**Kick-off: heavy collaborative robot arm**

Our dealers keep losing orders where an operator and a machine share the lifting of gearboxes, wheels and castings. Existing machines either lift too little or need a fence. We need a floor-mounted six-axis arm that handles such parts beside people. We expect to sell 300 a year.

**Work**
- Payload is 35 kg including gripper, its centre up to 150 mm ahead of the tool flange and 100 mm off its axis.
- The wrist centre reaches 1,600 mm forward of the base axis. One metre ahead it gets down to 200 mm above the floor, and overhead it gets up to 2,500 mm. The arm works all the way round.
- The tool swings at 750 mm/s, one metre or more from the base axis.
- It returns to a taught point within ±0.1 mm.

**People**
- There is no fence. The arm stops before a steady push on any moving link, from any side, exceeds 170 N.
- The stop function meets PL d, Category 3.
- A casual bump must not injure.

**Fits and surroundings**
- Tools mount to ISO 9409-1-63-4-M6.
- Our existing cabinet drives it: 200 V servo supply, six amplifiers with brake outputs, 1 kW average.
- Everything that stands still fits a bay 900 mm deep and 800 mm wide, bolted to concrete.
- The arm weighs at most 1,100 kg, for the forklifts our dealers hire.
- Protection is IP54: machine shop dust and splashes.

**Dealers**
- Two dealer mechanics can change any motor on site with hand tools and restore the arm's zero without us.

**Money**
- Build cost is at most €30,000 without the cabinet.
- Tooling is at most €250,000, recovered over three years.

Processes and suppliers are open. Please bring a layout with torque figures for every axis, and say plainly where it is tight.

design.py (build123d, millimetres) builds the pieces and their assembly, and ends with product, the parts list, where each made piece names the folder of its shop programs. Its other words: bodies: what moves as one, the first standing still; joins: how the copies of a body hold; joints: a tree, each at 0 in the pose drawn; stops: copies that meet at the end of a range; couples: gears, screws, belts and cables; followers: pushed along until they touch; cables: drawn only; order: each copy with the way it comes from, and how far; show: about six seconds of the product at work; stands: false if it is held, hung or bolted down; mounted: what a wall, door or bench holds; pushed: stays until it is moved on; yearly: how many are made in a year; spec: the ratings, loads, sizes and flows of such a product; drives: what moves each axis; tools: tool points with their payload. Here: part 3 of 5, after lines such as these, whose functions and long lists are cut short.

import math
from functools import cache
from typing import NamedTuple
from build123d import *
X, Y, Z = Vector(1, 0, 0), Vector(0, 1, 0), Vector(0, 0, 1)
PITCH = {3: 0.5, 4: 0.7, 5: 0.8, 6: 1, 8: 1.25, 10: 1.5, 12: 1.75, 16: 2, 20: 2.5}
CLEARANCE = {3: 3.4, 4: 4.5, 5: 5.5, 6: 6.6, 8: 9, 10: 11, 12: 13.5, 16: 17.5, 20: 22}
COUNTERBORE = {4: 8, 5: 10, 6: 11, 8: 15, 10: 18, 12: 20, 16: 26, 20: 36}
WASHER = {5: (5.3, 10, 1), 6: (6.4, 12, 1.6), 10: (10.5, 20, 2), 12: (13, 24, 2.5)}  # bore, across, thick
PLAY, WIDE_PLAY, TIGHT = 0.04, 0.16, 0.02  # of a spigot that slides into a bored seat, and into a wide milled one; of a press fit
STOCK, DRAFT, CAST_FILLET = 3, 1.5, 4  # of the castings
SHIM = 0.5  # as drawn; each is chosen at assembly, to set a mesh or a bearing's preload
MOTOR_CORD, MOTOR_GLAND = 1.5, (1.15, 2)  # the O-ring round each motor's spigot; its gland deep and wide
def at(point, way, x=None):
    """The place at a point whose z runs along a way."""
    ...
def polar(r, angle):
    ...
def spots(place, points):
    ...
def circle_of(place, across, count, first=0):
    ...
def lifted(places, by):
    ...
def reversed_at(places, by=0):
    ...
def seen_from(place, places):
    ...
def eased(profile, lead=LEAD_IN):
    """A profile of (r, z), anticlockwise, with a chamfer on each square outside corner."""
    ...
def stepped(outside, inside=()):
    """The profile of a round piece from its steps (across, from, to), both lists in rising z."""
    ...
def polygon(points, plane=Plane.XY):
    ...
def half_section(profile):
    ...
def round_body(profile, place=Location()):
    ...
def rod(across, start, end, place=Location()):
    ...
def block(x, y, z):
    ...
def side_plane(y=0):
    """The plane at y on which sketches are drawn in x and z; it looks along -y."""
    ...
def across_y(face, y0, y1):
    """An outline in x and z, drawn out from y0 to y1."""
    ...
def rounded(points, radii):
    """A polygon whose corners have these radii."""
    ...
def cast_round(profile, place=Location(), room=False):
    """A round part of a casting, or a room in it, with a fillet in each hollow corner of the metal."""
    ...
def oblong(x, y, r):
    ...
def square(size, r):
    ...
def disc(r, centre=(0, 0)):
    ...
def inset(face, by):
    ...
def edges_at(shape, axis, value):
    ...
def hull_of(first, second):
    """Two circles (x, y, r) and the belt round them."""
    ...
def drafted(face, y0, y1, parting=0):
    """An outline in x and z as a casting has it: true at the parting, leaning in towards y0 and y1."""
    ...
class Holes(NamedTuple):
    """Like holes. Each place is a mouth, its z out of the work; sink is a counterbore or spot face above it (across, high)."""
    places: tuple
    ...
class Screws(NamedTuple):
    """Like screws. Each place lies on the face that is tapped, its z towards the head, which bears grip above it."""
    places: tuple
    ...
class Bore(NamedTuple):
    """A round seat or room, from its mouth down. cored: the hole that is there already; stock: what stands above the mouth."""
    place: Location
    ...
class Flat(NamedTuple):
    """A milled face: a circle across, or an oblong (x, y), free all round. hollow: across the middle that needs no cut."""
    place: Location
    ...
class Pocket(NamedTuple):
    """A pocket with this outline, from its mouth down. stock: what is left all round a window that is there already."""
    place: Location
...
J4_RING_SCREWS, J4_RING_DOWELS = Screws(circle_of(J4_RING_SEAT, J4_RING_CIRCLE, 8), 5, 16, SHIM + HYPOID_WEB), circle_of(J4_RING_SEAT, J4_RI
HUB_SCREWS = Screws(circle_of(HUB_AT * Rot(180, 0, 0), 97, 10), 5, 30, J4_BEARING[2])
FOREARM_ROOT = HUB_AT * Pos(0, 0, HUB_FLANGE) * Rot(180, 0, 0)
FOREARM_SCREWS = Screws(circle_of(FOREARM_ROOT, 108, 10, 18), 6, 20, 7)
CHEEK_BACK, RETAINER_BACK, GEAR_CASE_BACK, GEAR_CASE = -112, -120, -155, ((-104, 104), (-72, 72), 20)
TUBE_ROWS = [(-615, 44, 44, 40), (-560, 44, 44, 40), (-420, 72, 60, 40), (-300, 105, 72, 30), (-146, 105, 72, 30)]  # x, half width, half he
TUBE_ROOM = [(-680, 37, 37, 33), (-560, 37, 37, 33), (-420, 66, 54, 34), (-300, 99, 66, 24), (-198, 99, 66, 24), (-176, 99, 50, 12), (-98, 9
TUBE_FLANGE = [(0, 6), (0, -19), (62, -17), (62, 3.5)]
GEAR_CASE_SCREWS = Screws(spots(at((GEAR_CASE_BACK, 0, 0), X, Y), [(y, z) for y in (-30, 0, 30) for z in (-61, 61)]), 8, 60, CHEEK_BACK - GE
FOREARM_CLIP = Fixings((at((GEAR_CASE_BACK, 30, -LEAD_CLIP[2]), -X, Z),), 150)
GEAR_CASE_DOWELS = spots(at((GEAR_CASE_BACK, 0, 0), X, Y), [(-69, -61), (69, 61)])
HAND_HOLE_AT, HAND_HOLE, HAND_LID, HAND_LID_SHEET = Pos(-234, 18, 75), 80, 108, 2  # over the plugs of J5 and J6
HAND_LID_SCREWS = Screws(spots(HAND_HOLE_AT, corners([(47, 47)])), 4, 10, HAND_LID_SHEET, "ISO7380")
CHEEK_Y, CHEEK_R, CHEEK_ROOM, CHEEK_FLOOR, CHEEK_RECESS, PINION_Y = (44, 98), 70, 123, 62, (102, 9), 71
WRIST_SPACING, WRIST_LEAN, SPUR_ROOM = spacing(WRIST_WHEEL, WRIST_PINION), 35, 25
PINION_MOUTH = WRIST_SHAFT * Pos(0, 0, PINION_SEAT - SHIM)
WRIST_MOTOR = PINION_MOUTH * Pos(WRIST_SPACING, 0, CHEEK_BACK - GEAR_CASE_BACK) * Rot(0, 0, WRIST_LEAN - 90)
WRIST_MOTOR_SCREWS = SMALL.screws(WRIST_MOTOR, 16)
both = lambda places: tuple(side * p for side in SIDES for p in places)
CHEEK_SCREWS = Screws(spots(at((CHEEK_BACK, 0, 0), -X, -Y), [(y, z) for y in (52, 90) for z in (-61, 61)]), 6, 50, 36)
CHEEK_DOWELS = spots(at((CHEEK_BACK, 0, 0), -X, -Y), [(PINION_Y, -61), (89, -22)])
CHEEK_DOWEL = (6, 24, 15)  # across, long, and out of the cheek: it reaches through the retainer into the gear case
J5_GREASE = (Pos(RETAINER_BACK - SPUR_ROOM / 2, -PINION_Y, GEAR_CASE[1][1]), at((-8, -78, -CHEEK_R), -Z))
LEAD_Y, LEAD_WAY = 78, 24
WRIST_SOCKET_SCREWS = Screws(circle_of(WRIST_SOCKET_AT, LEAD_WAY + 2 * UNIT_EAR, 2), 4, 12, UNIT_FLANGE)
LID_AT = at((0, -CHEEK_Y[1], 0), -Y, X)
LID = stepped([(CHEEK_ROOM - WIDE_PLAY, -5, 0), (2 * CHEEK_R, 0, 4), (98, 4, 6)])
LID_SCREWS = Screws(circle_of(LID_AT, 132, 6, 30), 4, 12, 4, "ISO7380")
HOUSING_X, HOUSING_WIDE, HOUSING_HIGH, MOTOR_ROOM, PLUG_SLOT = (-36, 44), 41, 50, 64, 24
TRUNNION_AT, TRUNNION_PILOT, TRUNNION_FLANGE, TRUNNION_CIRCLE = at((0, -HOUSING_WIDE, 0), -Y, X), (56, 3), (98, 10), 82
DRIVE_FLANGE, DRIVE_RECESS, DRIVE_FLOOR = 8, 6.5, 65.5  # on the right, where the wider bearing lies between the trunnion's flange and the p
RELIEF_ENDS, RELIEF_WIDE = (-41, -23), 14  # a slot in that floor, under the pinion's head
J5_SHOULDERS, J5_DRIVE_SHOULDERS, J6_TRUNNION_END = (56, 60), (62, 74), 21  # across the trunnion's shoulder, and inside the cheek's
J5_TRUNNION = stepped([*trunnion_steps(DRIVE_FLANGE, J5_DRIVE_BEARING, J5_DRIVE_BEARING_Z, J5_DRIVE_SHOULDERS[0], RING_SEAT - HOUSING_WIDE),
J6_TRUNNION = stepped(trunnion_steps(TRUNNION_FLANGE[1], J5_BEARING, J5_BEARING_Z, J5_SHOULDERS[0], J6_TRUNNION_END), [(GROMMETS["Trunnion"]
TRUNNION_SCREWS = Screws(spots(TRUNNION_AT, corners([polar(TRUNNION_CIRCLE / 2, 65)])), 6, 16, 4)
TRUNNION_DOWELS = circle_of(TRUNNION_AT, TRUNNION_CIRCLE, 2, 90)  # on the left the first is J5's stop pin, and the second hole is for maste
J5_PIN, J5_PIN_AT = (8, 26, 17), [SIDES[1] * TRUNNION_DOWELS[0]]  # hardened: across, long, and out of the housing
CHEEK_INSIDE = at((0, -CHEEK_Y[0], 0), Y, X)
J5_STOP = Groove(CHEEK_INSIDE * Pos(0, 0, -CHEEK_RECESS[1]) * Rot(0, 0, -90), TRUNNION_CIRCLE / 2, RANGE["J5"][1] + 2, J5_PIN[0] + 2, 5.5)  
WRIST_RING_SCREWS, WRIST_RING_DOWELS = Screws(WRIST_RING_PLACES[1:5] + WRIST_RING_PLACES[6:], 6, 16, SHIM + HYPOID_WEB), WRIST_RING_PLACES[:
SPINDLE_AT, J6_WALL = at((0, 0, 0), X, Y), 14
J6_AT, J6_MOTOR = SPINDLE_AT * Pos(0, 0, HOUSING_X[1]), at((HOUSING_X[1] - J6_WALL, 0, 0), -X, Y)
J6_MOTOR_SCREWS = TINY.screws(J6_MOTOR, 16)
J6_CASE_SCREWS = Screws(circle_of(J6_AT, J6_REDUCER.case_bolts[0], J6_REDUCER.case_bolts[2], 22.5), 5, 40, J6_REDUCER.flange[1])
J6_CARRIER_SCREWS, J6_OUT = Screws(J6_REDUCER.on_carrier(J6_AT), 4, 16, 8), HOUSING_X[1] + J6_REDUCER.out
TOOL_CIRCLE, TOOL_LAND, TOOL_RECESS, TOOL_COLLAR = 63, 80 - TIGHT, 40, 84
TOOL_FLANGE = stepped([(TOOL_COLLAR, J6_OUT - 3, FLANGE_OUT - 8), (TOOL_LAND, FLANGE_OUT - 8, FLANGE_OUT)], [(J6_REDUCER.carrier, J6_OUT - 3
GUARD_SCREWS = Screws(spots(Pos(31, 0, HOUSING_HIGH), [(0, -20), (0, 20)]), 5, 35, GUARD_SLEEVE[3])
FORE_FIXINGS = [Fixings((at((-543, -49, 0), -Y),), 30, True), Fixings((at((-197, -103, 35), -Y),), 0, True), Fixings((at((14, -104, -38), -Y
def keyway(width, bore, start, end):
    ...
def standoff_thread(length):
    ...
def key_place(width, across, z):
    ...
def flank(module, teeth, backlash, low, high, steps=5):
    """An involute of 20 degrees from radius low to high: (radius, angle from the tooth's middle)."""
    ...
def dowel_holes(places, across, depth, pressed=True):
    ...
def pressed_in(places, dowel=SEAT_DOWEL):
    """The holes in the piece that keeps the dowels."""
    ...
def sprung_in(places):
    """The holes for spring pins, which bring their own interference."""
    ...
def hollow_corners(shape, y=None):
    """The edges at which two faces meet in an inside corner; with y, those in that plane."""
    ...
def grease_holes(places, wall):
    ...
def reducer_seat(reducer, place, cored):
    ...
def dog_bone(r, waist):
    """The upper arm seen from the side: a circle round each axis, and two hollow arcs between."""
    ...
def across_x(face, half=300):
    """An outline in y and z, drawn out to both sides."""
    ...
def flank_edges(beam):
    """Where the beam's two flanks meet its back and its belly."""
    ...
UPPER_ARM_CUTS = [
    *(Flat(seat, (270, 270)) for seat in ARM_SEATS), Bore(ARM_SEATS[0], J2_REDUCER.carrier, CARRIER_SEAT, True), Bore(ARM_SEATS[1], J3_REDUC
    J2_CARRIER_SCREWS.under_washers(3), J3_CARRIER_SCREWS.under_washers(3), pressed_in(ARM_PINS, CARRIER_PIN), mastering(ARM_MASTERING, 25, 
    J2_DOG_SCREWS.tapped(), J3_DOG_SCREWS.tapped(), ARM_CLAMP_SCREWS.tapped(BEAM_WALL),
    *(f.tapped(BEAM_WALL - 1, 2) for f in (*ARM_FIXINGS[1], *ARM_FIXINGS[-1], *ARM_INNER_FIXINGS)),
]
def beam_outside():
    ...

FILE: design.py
@cache
def beam_room():
    """The core: the hollow of the beam, and a print through the opening at each end and through the upper clamp's window."""
    (half, reach), ends, (long, corner) = BEAM_SLOT, ((0, 1), (UPPER_ARM, -1)), CLAMP_WINDOW
    with BuildPart() as room:
        add(drafted(dog_bone(BEAM_R - BEAM_WALL, BEAM_WAIST - BEAM_WALL), BEAM_BACK, -110, BEAM_PARTING))
        add(across_x(polygon(BEAM_SIDE_ROOM)), mode=Mode.INTERSECT)
        fillet(flank_edges(room), CAST_FILLET)
        for z, way in ends:
            add([across_y(disc(BEAM_OPENING, (0, z)), BEAM_BACK - 25, BEAM_PARTING + 2), across_y(hull_of((0, z, half), (0, z + way * reach, half)), BEAM_BACK - 25, BEAM_PARTING + 2)])
        add(across_y(oblong((-half, half), (ARM_CLAMP_Z[1] - long, ARM_CLAMP_Z[1] + long), corner), BEAM_BACK - 25, BEAM_PARTING + 2))
    return room.part


@cache
def make_upper_arm():
    with BuildPart() as arm:
        add(beam_outside())
        add(beam_room(), mode=Mode.SUBTRACT)
        add(cutters(UPPER_ARM_CUTS), mode=Mode.SUBTRACT)
    return arm.part


ELBOW_CUTS = [
    Flat(J3_AT, 204, hollow=150), reducer_seat(J3_REDUCER, J3_AT, 150), Flat(J3_MOTOR, 152, hollow=92), *MEDIUM.through_seat(J3_MOTOR, J3_MOTOR_Y),
    Flat(J4_LINE * Pos(0, 0, J4_FRONT), 180, 6, 124), Bore(J4_LINE * Pos(0, 0, J4_FRONT), J4_BEARING[1] + WIDE_PLAY, J4_FRONT - J4_SEAT, True, 126),
    Bore(J4_LINE * Pos(0, 0, J4_SEAL_X + J4_SEAL[2]), J4_SEAL[1], J4_SEAL[2], True, 48, 1), Bore(at((BARREL_ENDS[0] - 1, 0, J4_ABOVE), -X, Z), 54, J4_SEAL_X - BARREL_ENDS[0] + 2, False, 48),
    Pocket(DRIVE_AT * Pos(0, 0, 15), oblong((-76, 128), (-59, 74), 11), 15), Pocket(DRIVE_AT, hull_of((0, 0, 49), (J4_SPACING, 0, 27)), DRIVE_ROOM), Bore(DRIVE_AT * Pos(0, 0, -DRIVE_ROOM), 26, 20),
    J3_CASE_SCREWS.tapped(), J3_STOP_SCREWS.tapped(), J3_MOTOR_SCREWS.tapped(), J4_BEARING_SCREWS.tapped(), DRIVE_SCREWS.tapped(), dowel_holes(DRIVE_DOWELS, 6, 9), JUNCTION_SCREWS.tapped(),
    *grease_holes(J3_GREASE, J3_MOTOR_Y + 1), Holes(J4_GREASE[1:], GREASE_THREAD, 9, "tap", True, (12, 2)), mastering([at((J4_MASTERING_X, -BARREL_R, J4_ABOVE), -Y)], BARREL_R - 26, True),
    *(f.tapped(spot=7) for f in TOP_FIXINGS), BELLY_FIXINGS[0].tapped(), CAP_FIXINGS[0].tapped(), ELBOW_CLIP.tapped(spot=3),
    COVER_BRACKET_SCREWS._replace(places=tuple(place * p for place in COVER_BRACKETS for p in COVER_BRACKET_SCREWS.places)).tapped(),
]


@cache
def elbow_outside():
    ring = at((0, 0, 0), Y)
    with BuildPart() as casing:
        add(cast_round(BARREL, J4_LINE))
        add(drafted(oblong(BARREL_ENDS, (0, 2 * J4_ABOVE), 0), -100, 100), mode=Mode.INTERSECT)
        add(round_body([(0, -80), (114, -80), (112, 0), (114, 80), (0, 80)], ring), mode=Mode.SUBTRACT)  # room for sand between barrel and ring
        add([drafted(rounded(*WEB), *WEB_Y), cast_round(J3_RING, ring), drafted(oblong(*DRIVE_PAD), 0, DRIVE_FACE + STOCK), drafted(oblong(*TOP_PAD), TOP_PAD_Y, 0)])
        add(cast_round(J3_RING_ROOM, ring, True), mode=Mode.SUBTRACT)
        fillet(hollow_corners(casing.part, WEB_Y[0]), CAST_FILLET)
    return casing.part


@cache
def make_elbow_casing():
    with BuildPart() as casing:
        add(elbow_outside())
        add(round_body(BARREL_ROOM, J4_LINE), mode=Mode.SUBTRACT)
        add(cutters(ELBOW_CUTS), mode=Mode.SUBTRACT)
    return casing.part


def tube_loft(rows):
    """Through sections that are highest at the parting, y = 0."""
    lean = lambda wide: wide * math.tan(math.radians(DRAFT))
    outlines = [rounded([(0, -h), (w, lean(w) - h), (w, h - lean(w)), (0, h), (-w, h - lean(w)), (-w, lean(w) - h)], (0, r, r, 0, r, r)).moved(Plane.YZ.offset(x).location) for x, w, h, r in rows]
    return Solid.make_loft([o.outer_wire() for o in outlines], ruled=True)


FOREARM_FRONT = at((GEAR_CASE_BACK, 0, 0), X, Y)
FOREARM_CUTS = [
    Flat(FOREARM_ROOT, 128, 6, 70), Bore(FOREARM_ROOT, 80, 5, True, 72), Flat(FOREARM_FRONT, (214, 148), 6),
    FOREARM_SCREWS.tapped(19), GEAR_CASE_SCREWS.tapped(), dowel_holes(GEAR_CASE_DOWELS, 6, 9),
    Flat(HAND_HOLE_AT, (HAND_LID + 8, HAND_LID + 8), STOCK + 1), Pocket(HAND_HOLE_AT, square(HAND_HOLE, 11), 16), HAND_LID_SCREWS.tapped(deep=13),
    *(f._replace(places=both(f.places)).tapped(wall, 4) for f, wall in zip(FORE_FIXINGS, (14, 13))),
]


@cache
def forearm_outside():
    neck, end, (x, y, z), pad = FORE_FIXINGS[0].places, GEAR_CASE_BACK + STOCK, HAND_HOLE_AT.position, HAND_LID / 2 + 3
    with BuildPart() as tube:
        add([tube_loft(TUBE_ROWS), round_body(TUBE_FLANGE[::-1], FOREARM_ROOT), *(round_body([(0, -12), (15, -12), (12, 2), (0, 2)], p) for p in both(neck))])
        add(Solid.extrude(polygon([(end + 2.8, 0), (end, -107), (0, -107), (0, 107), (end, 107)], Plane.XY.offset(-80)), (0, 0, 160)), mode=Mode.SUBTRACT)
        fillet(hollow_corners(tube.part), CAST_FILLET)
        add(drafted(oblong((x - pad, x + pad), (z - 15, z + STOCK + 1), 3), y - pad, y + pad))
    return tube.part


@cache
def forearm_room():
    with BuildPart() as room:
        add(tube_loft(TUBE_ROOM))
        add([round_body([(0, -13), (8, -13), (11, 0), (0, 0)], p) for p in both(FORE_FIXINGS[1].places)], mode=Mode.SUBTRACT)
    return room.part


@cache
def make_forearm():
    with BuildPart() as tube:
        add(forearm_outside())
        add(forearm_room(), mode=Mode.SUBTRACT)
        add(cutters(FOREARM_CUTS), mode=Mode.SUBTRACT)
    return tube.part


# ================================================================ turned pieces and gears

def turned(profile, features=()):
    with BuildPart() as piece:
        revolve(half_section(eased(profile)), Axis.Z)
        if features:
            add(cutters(features), mode=Mode.SUBTRACT)
    return piece.part


J4_HUB_CUTS = [h.within(HUB_AT) for h in (J4_RING_SCREWS.tapped(), sprung_in(J4_RING_DOWELS), HUB_SCREWS.tapped(HUB_FLANGE), mastering([at((J4_MASTERING_X - FOREARM, -J4_SEAL[0] / 2, 0), -Y)], 6, True), FOREARM_SCREWS.clear(HUB_FLANGE - FOREARM_SCREWS.grip))]
trunnion_clear = lambda flange=TRUNNION_FLANGE[1]: TRUNNION_SCREWS.clear(flange - TRUNNION_SCREWS.grip)
trunnion_reamed = lambda places, across, flange=TRUNNION_FLANGE[1]: Holes(lifted(places, flange), across, flange, "ream", True)
J6_TRUNNION_CUTS = [h.within(TRUNNION_AT) for h in (trunnion_clear(), trunnion_reamed(TRUNNION_DOWELS[:1], J5_PIN[0]), trunnion_reamed(TRUNNION_DOWELS[1:], MASTERING_PIN))]
J5_TRUNNION_CUTS = [h.within(TRUNNION_AT) for h in (trunnion_clear(DRIVE_FLANGE), trunnion_reamed(TRUNNION_DOWELS, SPRING_PIN[0], DRIVE_FLANGE), WRIST_RING_SCREWS.tapped(), sprung_in(WRIST_RING_DOWELS))]
TOOL_FLANGE_CUTS = [J6_CARRIER_SCREWS.clear(FLANGE_OUT - J6_OUT - J6_CARRIER_SCREWS.grip).within(SPINDLE_AT), Holes(circle_of(Pos(0, 0, FLANGE_OUT), TOOL_CIRCLE, 4, 45), 6, 10, "tap"), dowel_holes([Pos(0, TOOL_CIRCLE / 2, FLANGE_OUT)], 6, 6, False)]
LID_CUTS = [LID_SCREWS.clear().within(LID_AT), FORE_FIXINGS[2].tapped(11).within(LID_AT)]
STOP_PIN = stepped([PIN_FOOT, PIN_SHANK])


@cache
def make_j1_stop_pin():
    return turned(STOP_PIN)


@cache
def make_guide_tube():
    return turned(GUIDE_TUBE)


@cache
def make_j4_hub():
    return turned(J4_HUB, J4_HUB_CUTS)


@cache
def make_j5_trunnion():
    return turned(J5_TRUNNION, J5_TRUNNION_CUTS)


@cache
def make_j6_trunnion():
    return turned(J6_TRUNNION, J6_TRUNNION_CUTS)


@cache
def make_tool_flange():
    return turned(TOOL_FLANGE, TOOL_FLANGE_CUTS)


@cache
def make_cheek_lid():
    return turned(LID, LID_CUTS)


@cache
def make_inner_spacer():
    return turned(INNER_SPACER)


@cache
def make_outer_spacer():
    return turned(OUTER_SPACER)


@cache
def make_pinion_collar():
    return turned(COLLAR)


def spur_gear(gear, features=()):
    pitch, step = gear.module * gear.teeth / 2, 360 / gear.teeth
    root, side = pitch - 1.25 * gear.module, flank(gear.module, gear.teeth, gear.backlash / 2, pitch - 0.85 * gear.module, pitch + gear.module)
    foot, edges = min(side[0][1] + math.degrees(0.3 * gear.module / root), step / 2 - math.degrees(0.05 / root)), []
    for k in range(gear.teeth):
        rise, fall = ([polar(r, k * step + way * angle) for r, angle in [(root, foot), *side]] for way in (-1, 1))
        edges += [Edge.make_spline([Vector(p) for p in rise]), Edge.make_line(rise[-1], fall[-1]), Edge.make_spline([Vector(p) for p in fall[::-1]]), Edge.make_line(fall[0], polar(root, (k + 1) * step - foot))]
    with BuildPart() as wheel:
        extrude(Face(Wire(edges)), gear.width, dir=Z)
        revolve(half_section([(0, 0), *((gear.bore / 2 + 0.01 + c, z) for c, z in ((0.3, 0), (0, 0.3), (0, gear.width - 0.3), (0.3, gear.width))), (0, gear.width)]), Axis.Z, mode=Mode.SUBTRACT)
        add([keyway(gear.key, gear.bore, 0, gear.width)] if gear.key else cutters(features), mode=Mode.SUBTRACT)
    return wheel.part


CENTRE_GEAR_CUTS = [CENTRE_GEAR_SCREWS.clear(CENTRE_GEAR.width - CENTRE_GEAR_SCREWS.grip).within(CENTRE_GEAR_AT)]


@cache
def make_centre_gear():
    return spur_gear(CENTRE_GEAR, CENTRE_GEAR_CUTS)


@cache
def make_j1_pinion():
    return spur_gear(J1_PINION)


@cache
def make_j4_wheel():
    return spur_gear(J4_WHEEL)


@cache
def make_j4_pinion():
    return spur_gear(J4_PINION)


@cache
def make_wrist_wheel():
    return spur_gear(WRIST_WHEEL)


@cache
def make_wrist_pinion():
    return spur_gear(WRIST_PINION)


# ================================================================ milled pieces

def pinion_seat(mouth, lip):
    """The bore of a pinion shaft's two bearings, room for the first one's cage, and the way for the pinion's head through the lip behind them."""
    floor = mouth * Pos(0, 0, -PINION_SEAT)
    return [Bore(mouth, PINION_BEARING[1], PINION_SEAT, True), Bore(floor, RING_LAND, 2), Bore(floor * Pos(0, 0, -2), PINION_SHOULDER[0] + 2, lip - 2)]


def local(place, features):
    return [f.within(place) if isinstance(f, Holes) else f._replace(place=place.inverse() * f.place) for f in features]


DRIVE_HOUSING_CUTS = local(DRIVE_AT, [
    *pinion_seat(J4_CAP_AT, DRIVE_BARREL - PINION_SEAT), *SMALL.seat(J4_MOTOR), Bore(J4_MOTOR * Pos(0, 0, -SMALL.spigot[1] - 1), 52, DRIVE_PLATE - SMALL.spigot[1] - 1),
    DRIVE_SCREWS.clear(), dowel_holes(reversed_at(DRIVE_DOWELS), 6, 9, False), J4_MOTOR_SCREWS.tapped(), J4_CAP_SCREWS.tapped(), BUTTON_POSTS.tapped(), CAP_FIXINGS[1].tapped(DRIVE_PLATE)])
J4_CAP_CUTS = local(J4_CAP_AT, [Bore(J4_CAP_AT * Rot(180, 0, 0), RING_LAND, J4_CAP_ROOM), J4_CAP_SCREWS.clear(), Holes(J4_GREASE[:1], GREASE_THREAD, J4_CAP_HIGH - J4_CAP_ROOM, "tap", True)])


@cache
def make_j4_drive_housing():
    with BuildPart() as housing:
        extrude(oblong(*DRIVE_OUTLINE), DRIVE_PLATE)
        extrude(oblong(*DRIVE_BOSS), DRIVE_BARREL)
        add(cutters(DRIVE_HOUSING_CUTS), mode=Mode.SUBTRACT)
    return housing.part


@cache
def make_j4_bearing_cap():
    """It clamps the outer rings and closes the J4 gear room. Grease goes in here, and comes out at a plug across the barrel."""
    with BuildPart() as cap:
        extrude(oblong(*DRIVE_BOSS), J4_CAP_HIGH)
        add(cutters(J4_CAP_CUTS), mode=Mode.SUBTRACT)
    return cap.part


RETAINER_AT, RETAINER_THICK = at((RETAINER_BACK, 0, 0), X, Y), CHEEK_BACK - RETAINER_BACK
GEAR_CASE_THICK, BOTH_CHEEK_SCREWS = RETAINER_BACK - GEAR_CASE_BACK, CHEEK_SCREWS._replace(places=both(CHEEK_SCREWS.places))
GEAR_CASE_CUTS = local(FOREARM_FRONT, [
    Pocket(PINION_MOUTH * Pos(0, 0, RETAINER_THICK) * Rot(180, 0, 0), hull_of((0, 0, 29), (WRIST_SPACING, 0, 17)), SPUR_ROOM), Bore(Pos(RETAINER_BACK, LEAD_Y) * SPINDLE_AT, LEAD_WAY, GEAR_CASE_THICK),
    *SMALL.seat(WRIST_MOTOR), Bore(WRIST_MOTOR * Pos(0, 0, -SMALL.spigot[1] - 1), 32, 8), WRIST_MOTOR_SCREWS.tapped(deep=12), WRIST_SOCKET_SCREWS.tapped(), *grease_holes(J5_GREASE[:1], 12),
    GEAR_CASE_SCREWS._replace(grip=GEAR_CASE_THICK).clear(), dowel_holes(reversed_at(GEAR_CASE_DOWELS), 6, 9, False),
    BOTH_CHEEK_SCREWS.clear(7, GEAR_CASE_THICK - 7), dowel_holes(reversed_at(both(CHEEK_DOWELS), RETAINER_THICK), 6, 9, False), FOREARM_CLIP.tapped()])
RETAINER_CUTS = local(RETAINER_AT, [
    Bore(PINION_MOUTH * Rot(180, 0, 0), RING_LAND, RETAINER_THICK), Bore(Pos(CHEEK_BACK, LEAD_Y) * SPINDLE_AT, LEAD_WAY, RETAINER_THICK), GEAR_CASE_SCREWS.clear(wall=RETAINER_THICK),
    Holes(reversed_at(BOTH_CHEEK_SCREWS.places + both(CHEEK_DOWELS)), CLEARANCE[CHEEK_SCREWS.size], RETAINER_THICK, through=True)])


@cache
def make_wrist_gear_case():
    with BuildPart() as case:
        extrude(oblong(*GEAR_CASE), GEAR_CASE_THICK)
        add(cutters(GEAR_CASE_CUTS), mode=Mode.SUBTRACT)
    return case.part


@cache
def make_bearing_retainer():
    """It clamps the outer rings of J5's pinion bearings, and covers the whole of the spur gears' room."""
    with BuildPart() as retainer:
        extrude(oblong(*GEAR_CASE), RETAINER_THICK)
        add(cutters(RETAINER_CUTS), mode=Mode.SUBTRACT)
    return retainer.part


def cheek_cuts(floor, recess, bearing, shoulder):
    """The room under the lid, the recess for the trunnion's flange, the bearing's seat between them, and the fastenings."""
    mouth = CHEEK_INSIDE * Pos(0, 0, -recess)
    return [Bore(LID_AT, CHEEK_ROOM, CHEEK_Y[1] - floor, True), Bore(CHEEK_INSIDE, CHEEK_RECESS[0], recess), Bore(mouth, bearing[1] - TIGHT, bearing[2], True), Bore(mouth * Pos(0, 0, -bearing[2]), shoulder, 3),
            LID_SCREWS.tapped(), CHEEK_SCREWS.tapped(), dowel_holes(CHEEK_DOWELS, 6, 9)]

PINION_RELIEF = Pocket(at((0, -DRIVE_FLOOR, HYPOID_OFFSET), -Y, X), hull_of(*((x, 0, RELIEF_WIDE / 2) for x in RELIEF_ENDS)), DRIVE_FLOOR - CHEEK_FLOOR)
DRIVE_CHEEK_CUTS = [*cheek_cuts(DRIVE_FLOOR, DRIVE_RECESS, J5_DRIVE_BEARING, J5_DRIVE_SHOULDERS[1]), PINION_RELIEF, *pinion_seat(PINION_MOUTH, 26.5), Holes(J5_GREASE[1:], GREASE_THREAD, 10, "tap", True)]
CABLE_CHEEK_CUTS = [*cheek_cuts(CHEEK_FLOOR, CHEEK_RECESS[1], J5_BEARING, J5_SHOULDERS[1]),
                    Bore(at((CHEEK_BACK, -LEAD_Y, 0), -X, Z), LEAD_WAY, 54), J5_STOP, mastering(lifted(TRUNNION_DOWELS[1:], CHEEK_FLOOR - HOUSING_WIDE), CHEEK_FLOOR - CHEEK_Y[0] - CHEEK_RECESS[1], True)]


def round_ended(r, back, high):
    """An outline that is round about the origin on its +x side and square at x = back."""
    return Face(Wire([Edge.make_three_point_arc((0, -r), (r, 0), (0, r)), *Wire.make_polygon([(0, r), (back, high), (back, -high), (0, -r)], close=False).edges()]))


def cheek(features):
    with BuildPart() as side:
        add(across_y(round_ended(CHEEK_R, CHEEK_BACK, CHEEK_R), -CHEEK_Y[1], -CHEEK_Y[0]))
        add(cutters(features), mode=Mode.SUBTRACT)
    return side.part


@cache
def make_wrist_cheek():
    return cheek(DRIVE_CHEEK_CUTS)


@cache
def make_cable_cheek():
    return cheek(CABLE_CHEEK_CUTS)


HOUSING_CUTS = [
    *(Bore(side * TRUNNION_AT, *TRUNNION_PILOT, True) for side in SIDES), Pocket(SIDES[1] * TRUNNION_AT, hull_of((HOUSING_X[0] - 2, 0, PLUG_SLOT / 2), (3, 0, PLUG_SLOT / 2)), 12),
    Bore(J6_AT, J6_REDUCER.pilot[0], J6_REDUCER.pilot[1] + 0.5, True), Pocket(at((HOUSING_X[0], 0, 0), -X, Y), square(MOTOR_ROOM, 11), J6_MOTOR.position.X - HOUSING_X[0]), *TINY.through_seat(J6_MOTOR, J6_WALL - J6_REDUCER.pilot[1]),
    TRUNNION_SCREWS._replace(places=both(TRUNNION_SCREWS.places)).tapped(), sprung_in(TRUNNION_DOWELS), pressed_in(J5_PIN_AT, J5_PIN), J6_CASE_SCREWS.tapped(),
    Holes(reversed_at(J6_MOTOR_SCREWS.places, -J6_WALL), J6_MOTOR_SCREWS.size, J6_WALL, "tap", True), mastering(spots(J6_AT, [(-33, 42)]), 8),  # the tool flange's dowel hole is its partner
    GUARD_SCREWS._replace(places=both(GUARD_SCREWS.places)).tapped(),
]


def housing_outline():
    return oblong(HOUSING_X, (-HOUSING_HIGH, HOUSING_HIGH), 2)


@cache
def make_wrist_housing():
    """The J6 motor lies in it, across the J5 axis, and the J6 reducer is screwed to its front."""
    with BuildPart() as housing:
        add(across_y(housing_outline(), -HOUSING_WIDE, HOUSING_WIDE))
        add(cutters(HOUSING_CUTS), mode=Mode.SUBTRACT)
    return housing.part


def pin_slot(across):
    return hull_of(*((0, way * (PIN_TRAVEL - PIN_PLAY), across / 2) for way in (-1, 1)))


PIN_GUIDE_CUTS = [Pocket(Pos(0, 0, PIN_GUIDE_HIGH), pin_slot(PIN_SHANK[0] + 2 * PIN_PLAY), PIN_GUIDE_HIGH - PIN_FOOT[2] + 1), Pocket(Rot(180, 0, 0), pin_slot(PIN_FOOT[0] + 1), PIN_FOOT[2] + 0.3),
                  PIN_GUIDE_SCREWS.clear(PIN_GUIDE_HIGH - PIN_GUIDE_SCREWS.grip).within(PIN_GUIDE_AT)]
J1_DOG_CUTS = [J1_DOG_SCREWS.clear(J1_DOG_HIGH + J1_REDUCER.flange[1] - J1_DOG_SCREWS.grip, J1_DOG_SCREWS.grip - J1_REDUCER.flange[1]).within(J1_DOG_AT)]


@cache
def make_j1_stop_guide():
    with BuildPart() as guide:
        extrude(oblong(*PIN_GUIDE), PIN_GUIDE_HIGH)
        add(cutters(PIN_GUIDE_CUTS), mode=Mode.SUBTRACT)
    return guide.part


def j1_dog_outline():
    """Its root is hollowed to clear the reducer's nose."""
    return (rounded([(x, -y) for x, y in J1_DOG] + J1_DOG[::-1], (0, 6, 12, 3, 3, 12, 6, 0)) - disc(J1_REDUCER.nose / 2 + 0.5)).face()


@cache
def make_j1_stop_dog():
    with BuildPart() as dog:
        extrude(j1_dog_outline(), J1_DOG_HIGH, dir=Z)
        add(cutters(J1_DOG_CUTS), mode=Mode.SUBTRACT)
    return dog.part


def stop_outline(stop):
    (inner, outer), half = stop.radii, STOP_ANGLE / 2
    arcs = [Edge.make_three_point_arc(*(polar(r, a * way) for a in (-half, 0, half))) for r, way in ((outer, 1), (inner, -1))]
    return Face(Wire([arcs[0], Edge.make_line(polar(outer, half), polar(inner, half)), arcs[1], Edge.make_line(polar(inner, -half), polar(outer, -half))]))


def stop_holes(stop):
    return [stop.screws([Location()], 0).clear(stop.high - stop.grip), mastering([stop.middle(Pos(0, 0, stop.high))], 12)]


def stop_block(stop):
    with BuildPart() as sector:
        extrude(stop_outline(stop), stop.high, dir=Z)
        add(cutters(stop_holes(stop)), mode=Mode.SUBTRACT)
    return sector.part


@cache
def make_j2_stop_block():
    return stop_block(J2_STOP)


@cache
def make_j3_stop_block():
    return stop_block(J3_STOP)


# ================================================================ sheet metal

def hand_lid_outline():
    with BuildSketch(mode=Mode.PRIVATE) as outline:
        RectangleRounded(HAND_LID, HAND_LID, 7)
        with Locations(*seen_from(HAND_HOLE_AT, HAND_LID_SCREWS.places)):
            Circle(CLEARANCE[HAND_LID_SCREWS.size] / 2, mode=Mode.SUBTRACT)
    return outline.face()


@cache
def make_hand_hole_lid():
    with BuildPart() as lid:
        extrude(hand_lid_outline(), HAND_LID_SHEET, dir=Z)
    return lid.part


COVER_BRACKET_CUTS = [COVER_BRACKET_SCREWS.clear(), Holes((BELLY_HOLE, CAP_HOLE), COVER_SCREW, COVER_BRACKET.thick, "tap", True)]
BUTTON_BRACKET_CUTS = [h.within(BUTTON_BRACKET_AT) for h in (BUTTON_BRACKET_SCREWS.clear(), Holes(BUTTON_PLACES, BUTTON_THREAD + 0.5, BUTTON_BRACKET.thick, through=True))]


def bracket(angle, holes):
    """Its inside radius is its thickness."""
    t = angle.thick
    with BuildPart() as strip:
        add(across_y(rounded([(-angle.foot, 0), (0, 0), (0, angle.leg), (-t, angle.leg), (-t, t), (-angle.foot, t)], (0, 2 * t, 0, 0, t, 0)), -angle.wide / 2, angle.wide / 2))
        add(cutters(holes), mode=Mode.SUBTRACT)
    return strip.part


@cache
def make_cover_bracket():
    return bracket(COVER_BRACKET, COVER_BRACKET_CUTS)


@cache
def make_button_bracket():
    """It takes a blow on the buttons to the casing, past the foam."""
    return bracket(BUTTON_BRACKET, BUTTON_BRACKET_CUTS)


def unit_windows():
    """The panel's cut-outs, in the plane of its face."""
    return [oblong((-wide / 2 - 0.5, wide / 2 + 0.5), (-high / 2 - 0.5, high / 2 + 0.5), 4).moved(PANEL_FACE.inverse() * place) for place, (wide, high), _ in PANEL_UNITS.values()]


PANEL_CUTS = [PANEL_SCREWS.clear(), UNIT_SCREWS.tapped(PANEL_SHEET), HOOD_STANDOFFS.tapped(PANEL_SHEET)]


@cache
def make_connector_panel():
    """A channel: its web closes the base and holds the sockets, its two wings carry the hood."""
    outer = oblong((PANEL_X - 200, PANEL_X), (-PANEL_WIDE, PANEL_WIDE), PANEL_BEND + PANEL_SHEET)
    with BuildPart() as panel:
        extrude(Face(outer.outer_wire(), [inset(outer, PANEL_SHEET).outer_wire()]).moved(Pos(0, 0, 500)), 400, dir=Z)
        add(across_y(polygon([(PANEL_X + 1, PANEL_Z[0]), (PANEL_X + 1, PANEL_Z[1]), *WING]), -PANEL_WIDE - 1, PANEL_WIDE + 1), mode=Mode.INTERSECT)
        add([*(Solid.extrude(w, (0, 0, -PANEL_SHEET)).moved(PANEL_FACE) for w in unit_windows()), *cutters(PANEL_CUTS)], mode=Mode.SUBTRACT)
    return panel.part


def rim_holes(r, wall):
    """The four holes of a half that lies on the +x side."""
    return Holes(lifted(RIM_SCREWS.places[:4], r - TOP_PLATE / 2), CLEARANCE[RIM_SCREWS.size], wall + 0.5, through=True)


BAND_ANGLE = 179.8


@cache
def make_band_half():
    with BuildPart() as band:
        revolve(half_section(stepped([(TOP_PLATE + 2 * BAND_SHEET, *BAND_Z)], [(TOP_PLATE, *BAND_Z)])).rotate(Axis.Z, -BAND_ANGLE / 2), Axis.Z, BAND_ANGLE)
        add(rim_holes(TOP_PLATE / 2 + BAND_SHEET, BAND_SHEET).cutters(), mode=Mode.SUBTRACT)
    return band.part


# ================================================================ covers: each link has one skin; with a wall, the room inside it

def shell(skin, wall, region, fixings, openings=()):
    """The part of a skin that lies in a region, hollowed, with a pad and a sunk hole for each screw."""
    with BuildPart(mode=Mode.PRIVATE) as room:
        add(skin(wall))
        add([pad for f in fixings for pad in f.pads()], mode=Mode.SUBTRACT)
    with BuildPart() as cover:
        add(skin(0))
        add(region, mode=Mode.INTERSECT)
        add(room.part, mode=Mode.SUBTRACT)
        add([*openings, *cutters(fixings)], mode=Mode.SUBTRACT)
    return cover.part


def space(x=(-999, 999), y=(-999, 999), z=(-999, 999)):
    return block(x, y, z)


def cone_skin(wall=0, past=20):
    """It runs on past both rims."""
    low, knee, middle, neck, high = CONE
    ends = [neck, (high[0], high[1] + past), (-50, high[1] + past), (-50, low[1] - past), (low[0], low[1] - past), knee]
    outline = Face(Wire([Edge.make_three_point_arc(knee, middle, neck), *Wire.make_polygon(ends, close=False).edges()]))
    outline = inset(outline.fillet_2d(CONE_ROUND, [outline.vertices().sort_by_distance(knee)[0]]), wall)
    with BuildPart() as cone:
        revolve((outline & polygon([(0, 0), (999, 0), (999, 999), (0, 999)])).face().moved(Plane.XZ.location), Axis.Z)
    return cone.part


CONE_CUTS = [rim_holes(CONE[0][0], CONE_WALL)]


@cache
def make_front_cone():
    with BuildPart() as cone:
        add(cone_skin())
        add(cone_skin(CONE_WALL), mode=Mode.SUBTRACT)
        add(space(x=(SEAM / 2, 999), z=(CONE[0][1], CONE[-1][1])), mode=Mode.INTERSECT)
        add(cutters(CONE_CUTS), mode=Mode.SUBTRACT)
    return cone.part


@cache
def make_rear_cone():
    """The front half, with a window for the connector panel."""
    with BuildPart() as cone:
        add(make_front_cone())
        extrude(oblong(*CONE_WINDOW).moved(Plane.YZ.location), CONE[0][0], dir=X, mode=Mode.SUBTRACT)
    return cone.part


def hood_skin(wall=0):
    outline = inset(rounded([(-50, HOOD[0][1]), *HOOD[1:3], (-50, HOOD[3][1])], (0, 0, 50, 0)), wall) & polygon([(0, 0), (999, 0), (999, 999), (0, 999)])
    with BuildPart() as hood:
        revolve(outline.face().moved(Plane.XZ.location), Axis.Z)
        extrude(polygon([(x, way * (HOOD_WIDE - wall + (x - HOOD_SPOTS[0][0]) * math.tan(math.radians(HOOD_DRAFT)))) for x, way in ((-450, -1), (-100, -1), (-100, 1), (-450, 1))]), 999, dir=Z, mode=Mode.INTERSECT)
        sides = [e for f in hood.faces().filter_by(GeomType.PLANE) if abs(f.normal_at().Y) > 0.9 for e in f.edges()]
        fillet([e for e in sides if e.center().X < -101 and e.center().Z > HOOD_FOOT], HOOD_ROUND - wall)
    return hood.part


def under_hood():
    return across_y(polygon([(-500, 0), (0, 0), (0, HOOD_FOOT + 7), (-500, HOOD_FOOT - 2)]), -200, 200)


HOOD_CUTS = [Holes(HOOD_SCREWS.heads, CLEARANCE[COVER_SCREW], HOOD_WALL + 3, through=True)]


@cache
def hood_moulding():
    with BuildPart() as hood:
        add(hood_skin())
        add([hood_skin(HOOD_WALL), cone_skin(-1), under_hood()], mode=Mode.SUBTRACT)
    return hood.part


@cache
def make_hood():
    with BuildPart() as hood:
        add(hood_moulding())
        add(cutters(HOOD_CUTS), mode=Mode.SUBTRACT)
    return hood.part


def round_nosed(r, start, end, nose, place):
    """A drum whose far edge is rounded."""
    outline = rounded([(0, start), (r, start), (r, end), (0, end)], (0, 0, nose, 0))
    return Solid.revolve(outline.moved(Plane.XZ.location), 360, Axis.Z).moved(place)


def turret_skin(wall=0):
    (foot, _), (knee, knee_z) = SKIRT
    with BuildPart(mode=Mode.PRIVATE) as body:
        add(across_y(inset(polygon(TURRET_SHELF), wall), -240, 0))
        add(across_y(disc(ARM_R + 5 + wall, (J2_AHEAD, SHOULDER)), -250, 10), mode=Mode.SUBTRACT)
        add(across_y(inset(rounded(TURRET_SLOPE, (0, 0, 0, 0, 60, 0)), wall), TURRET_SIDE + wall, 240))
        revolve(half_section([(0, -wall), (foot - wall * 1.2, -wall), (knee - wall, knee_z), (knee - wall, 450), (0, 450)]), Axis.Z, mode=Mode.INTERSECT)
    with BuildPart(mode=Mode.PRIVATE) as hump:
        (x, y), r = HUMP_AT, HUMP_R - wall
        extrude(round_ended(r, x - HUMP_END, r).moved(Pos(x, y, HUMP_Z[0] + wall) * Rot(0, 0, 180)), HUMP_Z[1] - HUMP_Z[0] - 2 * wall, dir=Z)
        fillet([e for e in edges_at(hump, Z, HUMP_Z[1] - wall) if e.center().X < HUMP_END - 1], HUMP_ROUND - wall)
        add(across_y(polygon([(40 - wall, 0), (200, 0), (200, SHOULDER), (40 - wall, 200)]), 0, 300), mode=Mode.SUBTRACT)
    with BuildPart(mode=Mode.PRIVATE) as chin:
        add(across_y(inset(polygon(CHIN), wall), CHIN_Y[0] + wall, CHIN_Y[1] - wall))
        if not wall:
            fillet([e for e in chin.edges() if e.center().X > CHIN[1][0] - 1 and e.center().Z < CHIN[2][1] - 1], 8)
    with BuildPart() as skin:
        add([body.part, hump.part, chin.part])
        add(round_nosed(DRUM_R - wall, DRUM_START - wall / 4, DRUM_END - wall, DRUM_ROUND - wall, at((J2_AHEAD, 0, SHOULDER), Y, -Z)))
    return skin.part


def turret_region(name):
    """No cover closes round the J2 reducer, so each comes off with the upper arm in place."""
    side = lambda gap: space(y=(-999, TURRET_SEAM + gap), z=(-999, SHOULDER + gap)) + space((100, 999), (-999, gap), (-999, CHIN[0][1] - 2 + gap))
    wing = lambda gap: space((-999, REAR_SEAM + gap), (-999, 0), (SHOULDER - gap, 999)) + space((0, WING_SEAM + gap), (-999, TURRET_SEAM + gap), (SHOULDER - gap, 999))
    rear = lambda gap: space((-999, REAR_SEAM + gap), (TURRET_SEAM - gap, HUMP_AT[1] - 2 + gap)) + wing(gap)
    return {"side": side(-SEAM / 2), "rear": rear(-SEAM / 2), "drum": space() - side(SEAM / 2) - rear(SEAM / 2)}[name]


@cache
def make_turret_side_cover():
    angle, wide, high = SKIRT_NOTCH
    notch = block((150, 250), (-wide / 2, wide / 2), (-1, high)).moved(Rot(0, 0, angle))
    return shell(turret_skin, FOAM, turret_region("side"), SIDE_FIXINGS, [notch, across_y(oblong(*TURRET_WINDOW, 4), -250, -150), across_y(disc(*TURRET_EYE), -250, -190)])


@cache
def make_turret_rear_cover():
    return shell(turret_skin, FOAM, turret_region("rear"), REAR_FIXINGS)


def drum_vents():
    return [block((J2_AHEAD - 32, J2_AHEAD + 32), (y - 2, y + 2), (SHOULDER + DRUM_R - FOAM - 6, 500)) for y in DRUM_VENTS]


@cache
def make_drum_cover():
    return shell(turret_skin, FOAM, turret_region("drum"), DRUM_FIXINGS, drum_vents())


def arm_skin(wall=0):
    with BuildPart() as skin:
        add(across_y(dog_bone(ARM_R - wall, ARM_WAIST - wall), ARM_CROWN - 10, -80))
        add(across_x(disc(ARM_ARC - wall, (ARM_CROWN + ARM_ARC, UPPER_ARM / 2))), mode=Mode.INTERSECT)
        fillet([e for e in skin.edges() if e.bounding_box().max.Y < -150], ARM_ROUND - wall)
        add(across_x(polygon([*((y - wall, z) for y, z in ARM_INNER), (0, 1000), (0, -200)])), mode=Mode.SUBTRACT)
        if not wall:
            add([across_x(polygon(ramp), ARM_WINDOW) for ramp in ARM_RAMPS])
    return skin.part


def arm_cover(side):
    slot = lambda z, long, wide: hull_of(((wide - long) / 2, z, wide / 2), ((long - wide) / 2, z, wide / 2))
    outside = [oblong((-ARM_WINDOW, ARM_WINDOW), z, 0) for z in (LOWER_WINDOW, UPPER_WINDOW)] + [slot(*ARM_SLOT), slot(*ARM_EYE), slot(UPPER_ARM + 52, *ARM_EYE[1:])]
    openings = [*(across_y(f, -300, -200) for f in outside), *(across_y(disc(r, (0, z)), -130, -80) for z, r in ARM_OPENINGS)]
    return shell(arm_skin, FOAM, space(x=sorted((side * SEAM / 2, side * 999))), ARM_FIXINGS[side] + (ARM_INNER_FIXINGS if side < 0 else []), openings)


@cache
def make_front_arm_cover():
    return arm_cover(1)


@cache
def make_rear_arm_cover():
    return arm_cover(-1)


def elbow_skin(wall=0):
    with BuildPart() as skin:
        add(across_y(inset(rounded(*ELBOW_SIDE), wall), -300, 300))
        extrude(inset(rounded(*ELBOW_PLAN), wall).moved(Pos(0, 0, -300)), 700, dir=Z, mode=Mode.INTERSECT)
        if not wall:
            cheeks = [f for f in skin.faces() if abs(f.normal_at().Y) > 0.05]
            fillet([e for e in skin.edges() if sum(e.is_same(o) for f in cheeks for o in f.edges()) == 1], ELBOW_ROUND)
        add(round_nosed(CAP_R - wall, CAP_Y[0] + wall, CAP_Y[1] - wall, CAP_ROUND - wall, at((CAP_AT[0], 0, CAP_AT[1]), Y, -Z)))
        thin = BUTTON_WALL * bool(wall)
        with BuildPart() as boss:
            extrude(inset(oblong(*BUTTON_BOSS, 12), thin).moved(Pos(0, 0, 250)), BUTTON_TOP - 250 - thin, dir=Z)
            fillet(edges_at(boss, Z, BUTTON_TOP - thin), 3)
    return skin.part


def elbow_region(name):
    top = lambda gap: space(z=(J4_ABOVE - gap, 999)) + space(y=(-999, ELBOW_TONGUE[0] + gap), z=(ELBOW_TONGUE[1] - gap, 999))
    lower = lambda y: space(y=y) - top(SEAM / 2)
    return {"top": top(-SEAM / 2), "belly": lower((-999, ELBOW_SEAM - SEAM / 2)), "cap": lower((ELBOW_SEAM + SEAM / 2, 999))}[name]


def elbow_openings():
    (x, z), (reducer, neck) = ELBOW_WINDOW, ELBOW_OPENINGS
    return [block(x, (-120, -74), (z[0] - 1, z[1])), across_y(disc(reducer), -120, -80), across_y(oblong((-reducer, reducer), (0, ELBOW_TONGUE[1]), 0), -120, -80), rod(2 * neck, 250, 300, J4_LINE)]


@cache
def make_elbow_top_cover():
    vents = [block(ELBOW_VENTS[0], (y - 3, y + 3), (200, 300)) for y in ELBOW_VENTS[1]]
    buttons = [rod(BUTTON_BEZEL + 0.5, -1, BUTTON_WALL, p) for p in BUTTON_PLACES]
    return shell(elbow_skin, FOAM, elbow_region("top"), TOP_FIXINGS, [*elbow_openings(), *vents, *buttons])


@cache
def make_elbow_belly_cover():
    return shell(elbow_skin, FOAM, elbow_region("belly"), BELLY_FIXINGS, elbow_openings())


@cache
def make_elbow_motor_cover():
    return shell(elbow_skin, FOAM, elbow_region("cap"), CAP_FIXINGS, [across_y(disc(*ELBOW_EYE), 180, 220)])


def forearm_skin(wall=0):
    (neck, neck_end, shoulder), high, wide, start = FORE_NECK, FORE_HIGH - wall, FORE_WIDE - wall, FORE_START + wall
    rows = ((start, FORE_NARROW - wall), (FORE_KINKS[0], FORE_NARROW - wall), (FORE_KINKS[1], wide))
    with BuildPart() as skin:
        add(across_y(round_ended(high, FORE_KINKS[1], high), -wide, wide))
        fillet([e for y in (-wide, wide) for e in edges_at(skin, Y, y) if e.center().X > FORE_KINKS[1] + 1], FORE_ROUND - wall)
        add(Solid.make_loft([oblong((-w, w), (-high, high), FORE_ROUND - wall).moved(Plane.YZ.offset(x).location).outer_wire() for x, w in rows], ruled=True))
        add(round_body([(neck - wall, start - 1), (200, start - 1), (200, shoulder + 60 + wall / 2), (neck - wall, neck_end + wall / 2)], at((0, 0, 0), X, Z)), mode=Mode.SUBTRACT)
        panel = inset(oblong(*FORE_PANEL), -wall / 2)
        sunk = Solid.make_loft([inset(panel, by).moved(side_plane(y).location).outer_wire() for by, y in ((-1, -wide - 1), (FORE_PANEL_DEPTH, FORE_PANEL_DEPTH - wide))], ruled=True)
        add([sunk.moved(side) for side in SIDES], mode=Mode.SUBTRACT)
    return skin.part


@cache
def make_forearm_cover():
    openings = [space(x=(SLOT_START, 999), y=(-WRIST_SLOT, 1)), across_y(disc(GUARD_R + GUARD_GAP), -WRIST_SLOT, 1), rod(2 * FORE_OPENING, FORE_START - 1, FORE_START + 20, at((0, 0, 0), X))]
    return shell(forearm_skin, FOREARM_FOAM, space(y=(-999, -SEAM / 2)), FORE_FIXINGS, openings)


def guard_skin():
    with BuildPart() as skin:
        add(rod(2 * GUARD_R, -GUARD_WIDE, GUARD_WIDE, at((0, 0, 0), Y, -Z)))
        fillet(skin.edges().filter_by(GeomType.CIRCLE), 4)
        add(Holes(lifted(GUARD_SCREWS.heads, -SLEEVE_FLANGE), gripping(GUARD_SLEEVE), GUARD_SCREWS.grip - SLEEVE_FLANGE, through=True, sink=(HEAD_ROOM, 30)).cutters(), mode=Mode.SUBTRACT)
    return skin.part


def guard_region():
    """The upper half. The two halves meet behind the wrist, so that the drum is closed wherever J5 stands; in front the flange parts them."""
    (lip, low), back = GUARD_LIP, -GUARD_ROOM[0]
    return across_y(polygon([(-150, SEAM / 2), (back, SEAM / 2), (back, HOUSING_HIGH), (lip, HOUSING_HIGH), (lip, low), (150, low), (150, 150), (-150, 150)]), -90, 90)


@cache
def make_wrist_guard():
    with BuildPart() as guard:
        add(guard_skin())
        add(guard_region(), mode=Mode.INTERSECT)
        add([rod(TOOL_COLLAR + 4, 60, 120, SPINDLE_AT), across_y(disc(GUARD_R - FOAM), -GUARD_ROOM[1], GUARD_ROOM[1]) & space(x=(-999, 0), z=(0, HOUSING_HIGH))], mode=Mode.SUBTRACT)
    return guard.part


@cache
def make_slot_filler():
    """It fills the forearm covers' slot behind the drum, so that no finger gets in beside it"""
    high = FORE_HIGH - FOREARM_FOAM - 1
    with BuildPart() as filler:
        add(block((CHEEK_BACK, SLOT_START), (0.5 - CHEEK_Y[0], CHEEK_Y[0] - 0.5), (-high, high)))
        add([across_y(disc(GUARD_R + GUARD_GAP), -50, 50), *(rod(COUNTERBORE[GEAR_CASE_SCREWS.size], 0, 30, p) for p in GEAR_CASE_SCREWS.heads)], mode=Mode.SUBTRACT)
    return filler.part

# ================================================================ order of assembly: each step says where its copies stand
# Cap screws are of class 12.9. Every screw and nut on a part that turns or shakes is set with thread locker, and the flat joints of the gear rooms, the lids and the connector panel with liquid gasket

FRAMES = {"base": BASE, "stop pin": BASE, "turret": TURRET, "J1 input": TURRET, "J1 rotor": TURRET, "J2 rotor": TURRET, "upper arm": ARM, "elbow": ELBOW, "J3 rotor": ELBOW, "J4 rotor": ELBOW, "J4 shaft": ELBOW,
          "forearm": FORE, "J5 rotor": FORE, "J5 shaft": FORE, "wrist": WRIST, "J6 rotor": WRIST, "flange": TOOL}
MOTORS = {LARGE: "Main motor", MEDIUM: "Elbow motor", SMALL: "Wrist motor", TINY: "Flange motor"}
PLACES, BODIES, JOINS, HARDWARE = {}, {body: [] for body in FRAMES}, [], {}
HERE = Location()


def point(place, *xyz):
    return [round(v, 3) for v in (place * Pos(*xyz)).position]


def heading(place, way=Z):
    return [round(v, 6) for v in (place * Pos(way)).position - place.position]


def new_copy(name, body, place):
    PLACES.setdefault(name, []).append(place)
    BODIES[body].append(f"{name}-{len(PLACES[name])}")
    return BODIES[body][-1]


def moving(copies, place, way, travel):
    """A step. way is one direction, or a list of straight moves from the place outward."""
    return {"put": copies, **({"path": [heading(place, Vector(move)) for move in way]} if isinstance(way, list) else {"from": heading(place, way), "travel": travel})}


def put(name, body, places=(HERE,), way=Z, travel=200, join=()):
    """Copies of a piece, which come along one of their own axes. join: to which copy, and how."""
    steps = {}
    for place in (FRAMES[body] * p for p in places):
        copy, step = new_copy(name, body, place), moving([], place, way, travel)
        steps.setdefault(str(step), {**step, "put": []})["put"].append(copy)
        JOINS.extend([[copy, *join]] if join else [])
    return list(steps.values())


def put_unit(parts, place, way=Z, travel=200):
    """The parts (name, body) of one bought unit, at a place in the frame of the first."""
    place = FRAMES[parts[0][1]] * place
    return [moving([new_copy(name, body, place * (turn[0] if turn else HERE)) for name, body, *turn in parts], place, way, travel)]


def group(name, steps, place, way=Z, travel=400):
    return [{"group": name, "steps": steps}, moving([f"@{name}"], place, way, travel)]


def last(name):
    return f"{name}-{len(PLACES[name])}"


def thread(male, d, start, end, pitch=None):
    return {"male": male, "d": d, "pitch": pitch or PITCH[d], "from": [0, 0, start], "to": [0, 0, end]}


def screw_in(body, screws, place=HERE, beside=0, sunk=0):
    """beside: how far from the side each screw is brought in, under something that overhangs its circle. sunk: how deep its head lies in a hole."""
    name = f"{'Cap' if screws.standard == 'ISO4762' else 'Button'} screw M{screws.size}x{screws.length}"
    HARDWARE[name] = {"bought": f"{screws.standard} M{screws.size}x{screws.length}", "finish": "blackened steel"}
    heads = [place * p for p in screws.heads]
    return from_beside(name, body, heads, screws.length + 3, beside) if beside else put(name, body, heads, Z, screws.length + sunk + 10)


def screw_on_washers(body, screws):
    HARDWARE[f"Washer M{screws.size}"] = {"bought": f"ISO7089 M{screws.size}", "finish": "blackened steel"}
    return put(f"Washer M{screws.size}", body, lifted(screws.heads, -WASHER[screws.size][2]), Z, 20) + screw_in(body, screws)


def from_beside(name, body, heads, lift, beside):
    middle = Pos(sum((p.position for p in heads), Vector()) / len(heads))
    return [step for p in heads for step in put(name, body, [p], [Z * lift, (p.inverse() * middle).position.normalized() * -beside])]


def stand_off(body, *fixings, post=None):
    steps = []
    for places, length, kind in ((f.places, f.length, post or f.post) for f in fixings if f.length):
        name = f"Standoff M{kind.thread}x{length}"
        HARDWARE[name] = {"bought": f"hexagon standoff {kind.flats} x {length}, stud M{kind.stud}, tapped M{kind.thread}", "material": "free-cutting steel 11SMnPb30", "finish": "zinc steel",
                          "threads": [thread(True, kind.stud, 0, -kind.stud_long), thread(False, kind.thread, length, length - standoff_thread(length))]}
        steps += put(name, body, places, Z, kind.stud_long + 10)
    return steps


def cover(name, body, way, fixings, place=HERE):
    """It gets its crush sleeves from inside, on the bench."""
    steps = put(name, body, [place]) + put("Cover sleeve", body, [place * p for f in fixings for p in lifted(f.places, f.length)], -Z, UNDER_HEAD + 2)
    washers = put("Wide washer", body, [place * p for f in fixings if f.wide for p in lifted(f.places, f.length + UNDER_HEAD)], Z, 30)
    return group(last(name), steps, FRAMES[body] * place, way) + washers + [step for f in fixings for step in screw_in(body, f.screws(), place)]


def buttons_in():
    steps = [*put("Button bracket", "elbow", [BUTTON_BRACKET_AT]), *put("Stop button", "elbow", BUTTON_PLACES[1:]), *put("Resume button", "elbow", BUTTON_PLACES[:1]),
             *put("Button nut", "elbow", reversed_at(BUTTON_PLACES, -BUTTON_BRACKET.thick), Z, 40)]
    return stand_off("elbow", BUTTON_POSTS) + group("buttons", steps, ELBOW * BUTTON_BRACKET_AT) + screw_in("elbow", BUTTON_BRACKET_SCREWS)


def grease_ports(body, ports):
    """A nipple in the inlet, and a plug in the outlet."""
    plug = Screws(ports[1:], GREASE_THREAD, 8, SEALING_WASHER[2])
    return put("Grease nipple", body, ports[:1], Z, 20) + put("Sealing washer", body, plug.places, Z, 20) + screw_in(body, plug)


def board_on(seat):
    """The cover that shuts a gauge board in, with its grommets and screws."""
    steps = put("Board cover", "base", [seat])
    steps += [step for name, places in BOARD_GROMMETS.items() for step in put(f"{name} grommet", "base", [seat * p for p in places], Z, 20, (last("Board cover"), "press"))]
    return group(last("Board cover"), steps, seat) + screw_in("base", BOARD_COVER_SCREWS, seat)


def stops_on(axis, body, stop, place, screws):
    return put(f"{axis} stop block", body, lifted(stop.on_case(place), stop.reducer.flange[1])) + screw_in(body, screws)


def dog_on(axis, stop, place, screws):
    """The block on the upper arm, with a pad on each end where it meets a fixed one."""
    steps, high = put(f"{axis} stop block", "upper arm", [place]), stop.high - STOP_PAD[1] / 2 - 0.5
    pads = [place * Rot(0, 0, way * STOP_ANGLE / 2) * at((sum(stop.radii) / 2, 0, high), Y * way, X) for way in (1, -1)]
    return steps + put("Stop pad", "upper arm", pads, Z, 20, (last(f"{axis} stop block"), "glue")) + screw_in("upper arm", screws)


def clip_on(body, post):
    return [*stand_off(body, post), *put("Lead clip", body, lifted(post.places, post.length), Z, 20), *screw_in(body, post.screws())]


def dowel_in(body, places, across, length, out, seat, hardened=False):
    kind = {"bought": f"hardened dowel pin ISO 8734 A {across} x {length}", "material": "bearing steel 100Cr6"} if hardened else {"bought": f"ISO2338 {across}x{length}"}
    HARDWARE[f"Dowel {across}x{length}"] = {**kind, "finish": "steel"}
    return put(f"Dowel {across}x{length}", body, lifted(places, out - length), Z, length + 10, (seat, "press"))


def spring_pins_in(body, places, seat):
    across, length, out = SPRING_PIN
    HARDWARE["Spring pin"] = {"bought": f"heavy-duty coiled spring pin ISO 8748 {across} x {length}", "material": "spring steel", "finish": "steel"}
    return put("Spring pin", body, lifted(places, out - length), Z, length + 10, (seat, "press"))


def diamond_in(body, places, across, length, out, seat):
    """Each is pressed in with its lands square to its place's x, the line from what centres the piece."""
    name = f"Diamond pin {across}x{length}"
    HARDWARE[name] = {"bought": f"hardened diamond locating pin, shank {across} m6, head {DIAMOND_HEAD[across][0]}, {length} long", "material": "bearing steel 100Cr6", "finish": "steel"}
    return put(name, body, lifted(places, out - length), Z, length + 10, (seat, "press"))


def pins_in(body, places, across, length, out, seat):
    """A round dowel that places a piece, and a diamond pin that clocks it and gives way along the line between them."""
    first, second = places
    facing = at(second.position, heading(second), second.position - first.position)
    return dowel_in(body, [first], across, length, out, seat) + diamond_in(body, [facing], across, length, out, seat)


def key_in(body, key, across, z, place):
    name = f"Key {key[0]}x{key[1]}"
    HARDWARE[name] = {"bought": f"parallel key DIN 6885 A {key[0]} x {key[0]} x {key[1]}", "material": "steel C45", "finish": "steel"}
    return put(name, body, [place * key_place(key[0], across, z)], Z, 30)


def bearing_in(name, inner, outer, place, way=Z, travel=120):
    return put_unit([(f"{name} inner ring", inner), (f"{name} outer ring", outer)], place, way, travel)


def motor_on(axis, motor, body, place, turn, screws, pinion=None, reducer=None, way=Z, sunk=0):
    """The motor gets its O-ring and its key on the bench, and its pinion or the input gear of the reducer at a place; a screw draws either to the shaft's shoulder. It goes in as one."""
    name, rotor, (across, out, seat), size = MOTORS[motor], f"{axis} rotor", motor.shaft, motor.end_screw
    steps = put_unit([(f"{name} stator", body), (f"{name} rotor", rotor, turn), (f"{name} brake", body), (f"{name} encoder", body)], place)
    steps += put(f"{name} O-ring", body, [place * Pos(0, 0, -MOTOR_GLAND[0] / 2)], -Z, out + 10) + key_in(rotor, motor.key, across, seat / 2 - out, place * turn)
    end = reversed_at([place * turn], -out)
    if pinion:
        face = lifted(end, PINION_PROUD)
        steps += put(pinion, rotor, reversed_at(face), -Z, 40) + put(f"End washer M{size}", rotor, face, Z, 30) + screw_in(rotor, Screws(end, size, 2 * size, PINION_PROUD + END_WASHER[size][1], "ISO7380"))
    else:
        steps += put(f"{axis} reducer input", rotor, [reducer], Z, 40) + screw_in(rotor, Screws(end, size, DRAW_SCREW[size], DRAW_GRIP), sunk=90)
    return group(f"{axis} motor", steps, FRAMES[body] * place, way, 260) + screw_in(body, screws, sunk=sunk)


def reducer_on(axis, case, carrier, place, *hollow_input):
    parts = put_unit([(f"{axis} reducer case", case), (f"{axis} reducer carrier", carrier, CARRIER_TURN[axis]), *hollow_input], place)
    return parts + put(f"{axis} O-ring", case, [place * Pos(0, 0, O_RING_AT)], -Z, 60)


def pinion_bearings(shaft, body, place):
    """Two bearings and the two spacers between them, from z = 0 up."""
    between = place * Pos(0, 0, PINION_BEARING[2])
    return [*bearing_in("Pinion bearing", shaft, body, place), *put("Inner spacer", shaft, [between], Z, 120), *put("Outer spacer", body, [between], Z, 120),
            *bearing_in("Pinion bearing", shaft, body, between * Pos(0, 0, SPACER_LONG))]


def pinion_shim(body, place, z):
    return put("Pinion shim", body, [place * Pos(0, 0, z)], Z, 120)


def cheek_on(name, side, bearing, z, inside=lambda: []):
    steps = [*put(name, "forearm", [side]), *pins_in("forearm", [side * p for p in CHEEK_DOWELS], *CHEEK_DOWEL, last(name)), *inside()]
    seat = side * TRUNNION_AT * Pos(0, 0, z)
    return put(f"{bearing} shim", "wrist", [seat * Pos(0, 0, -SHIM)], Z, 60) + bearing_in(bearing, "wrist", "forearm", seat) + group(name, steps, FORE * side, -Y, 120)
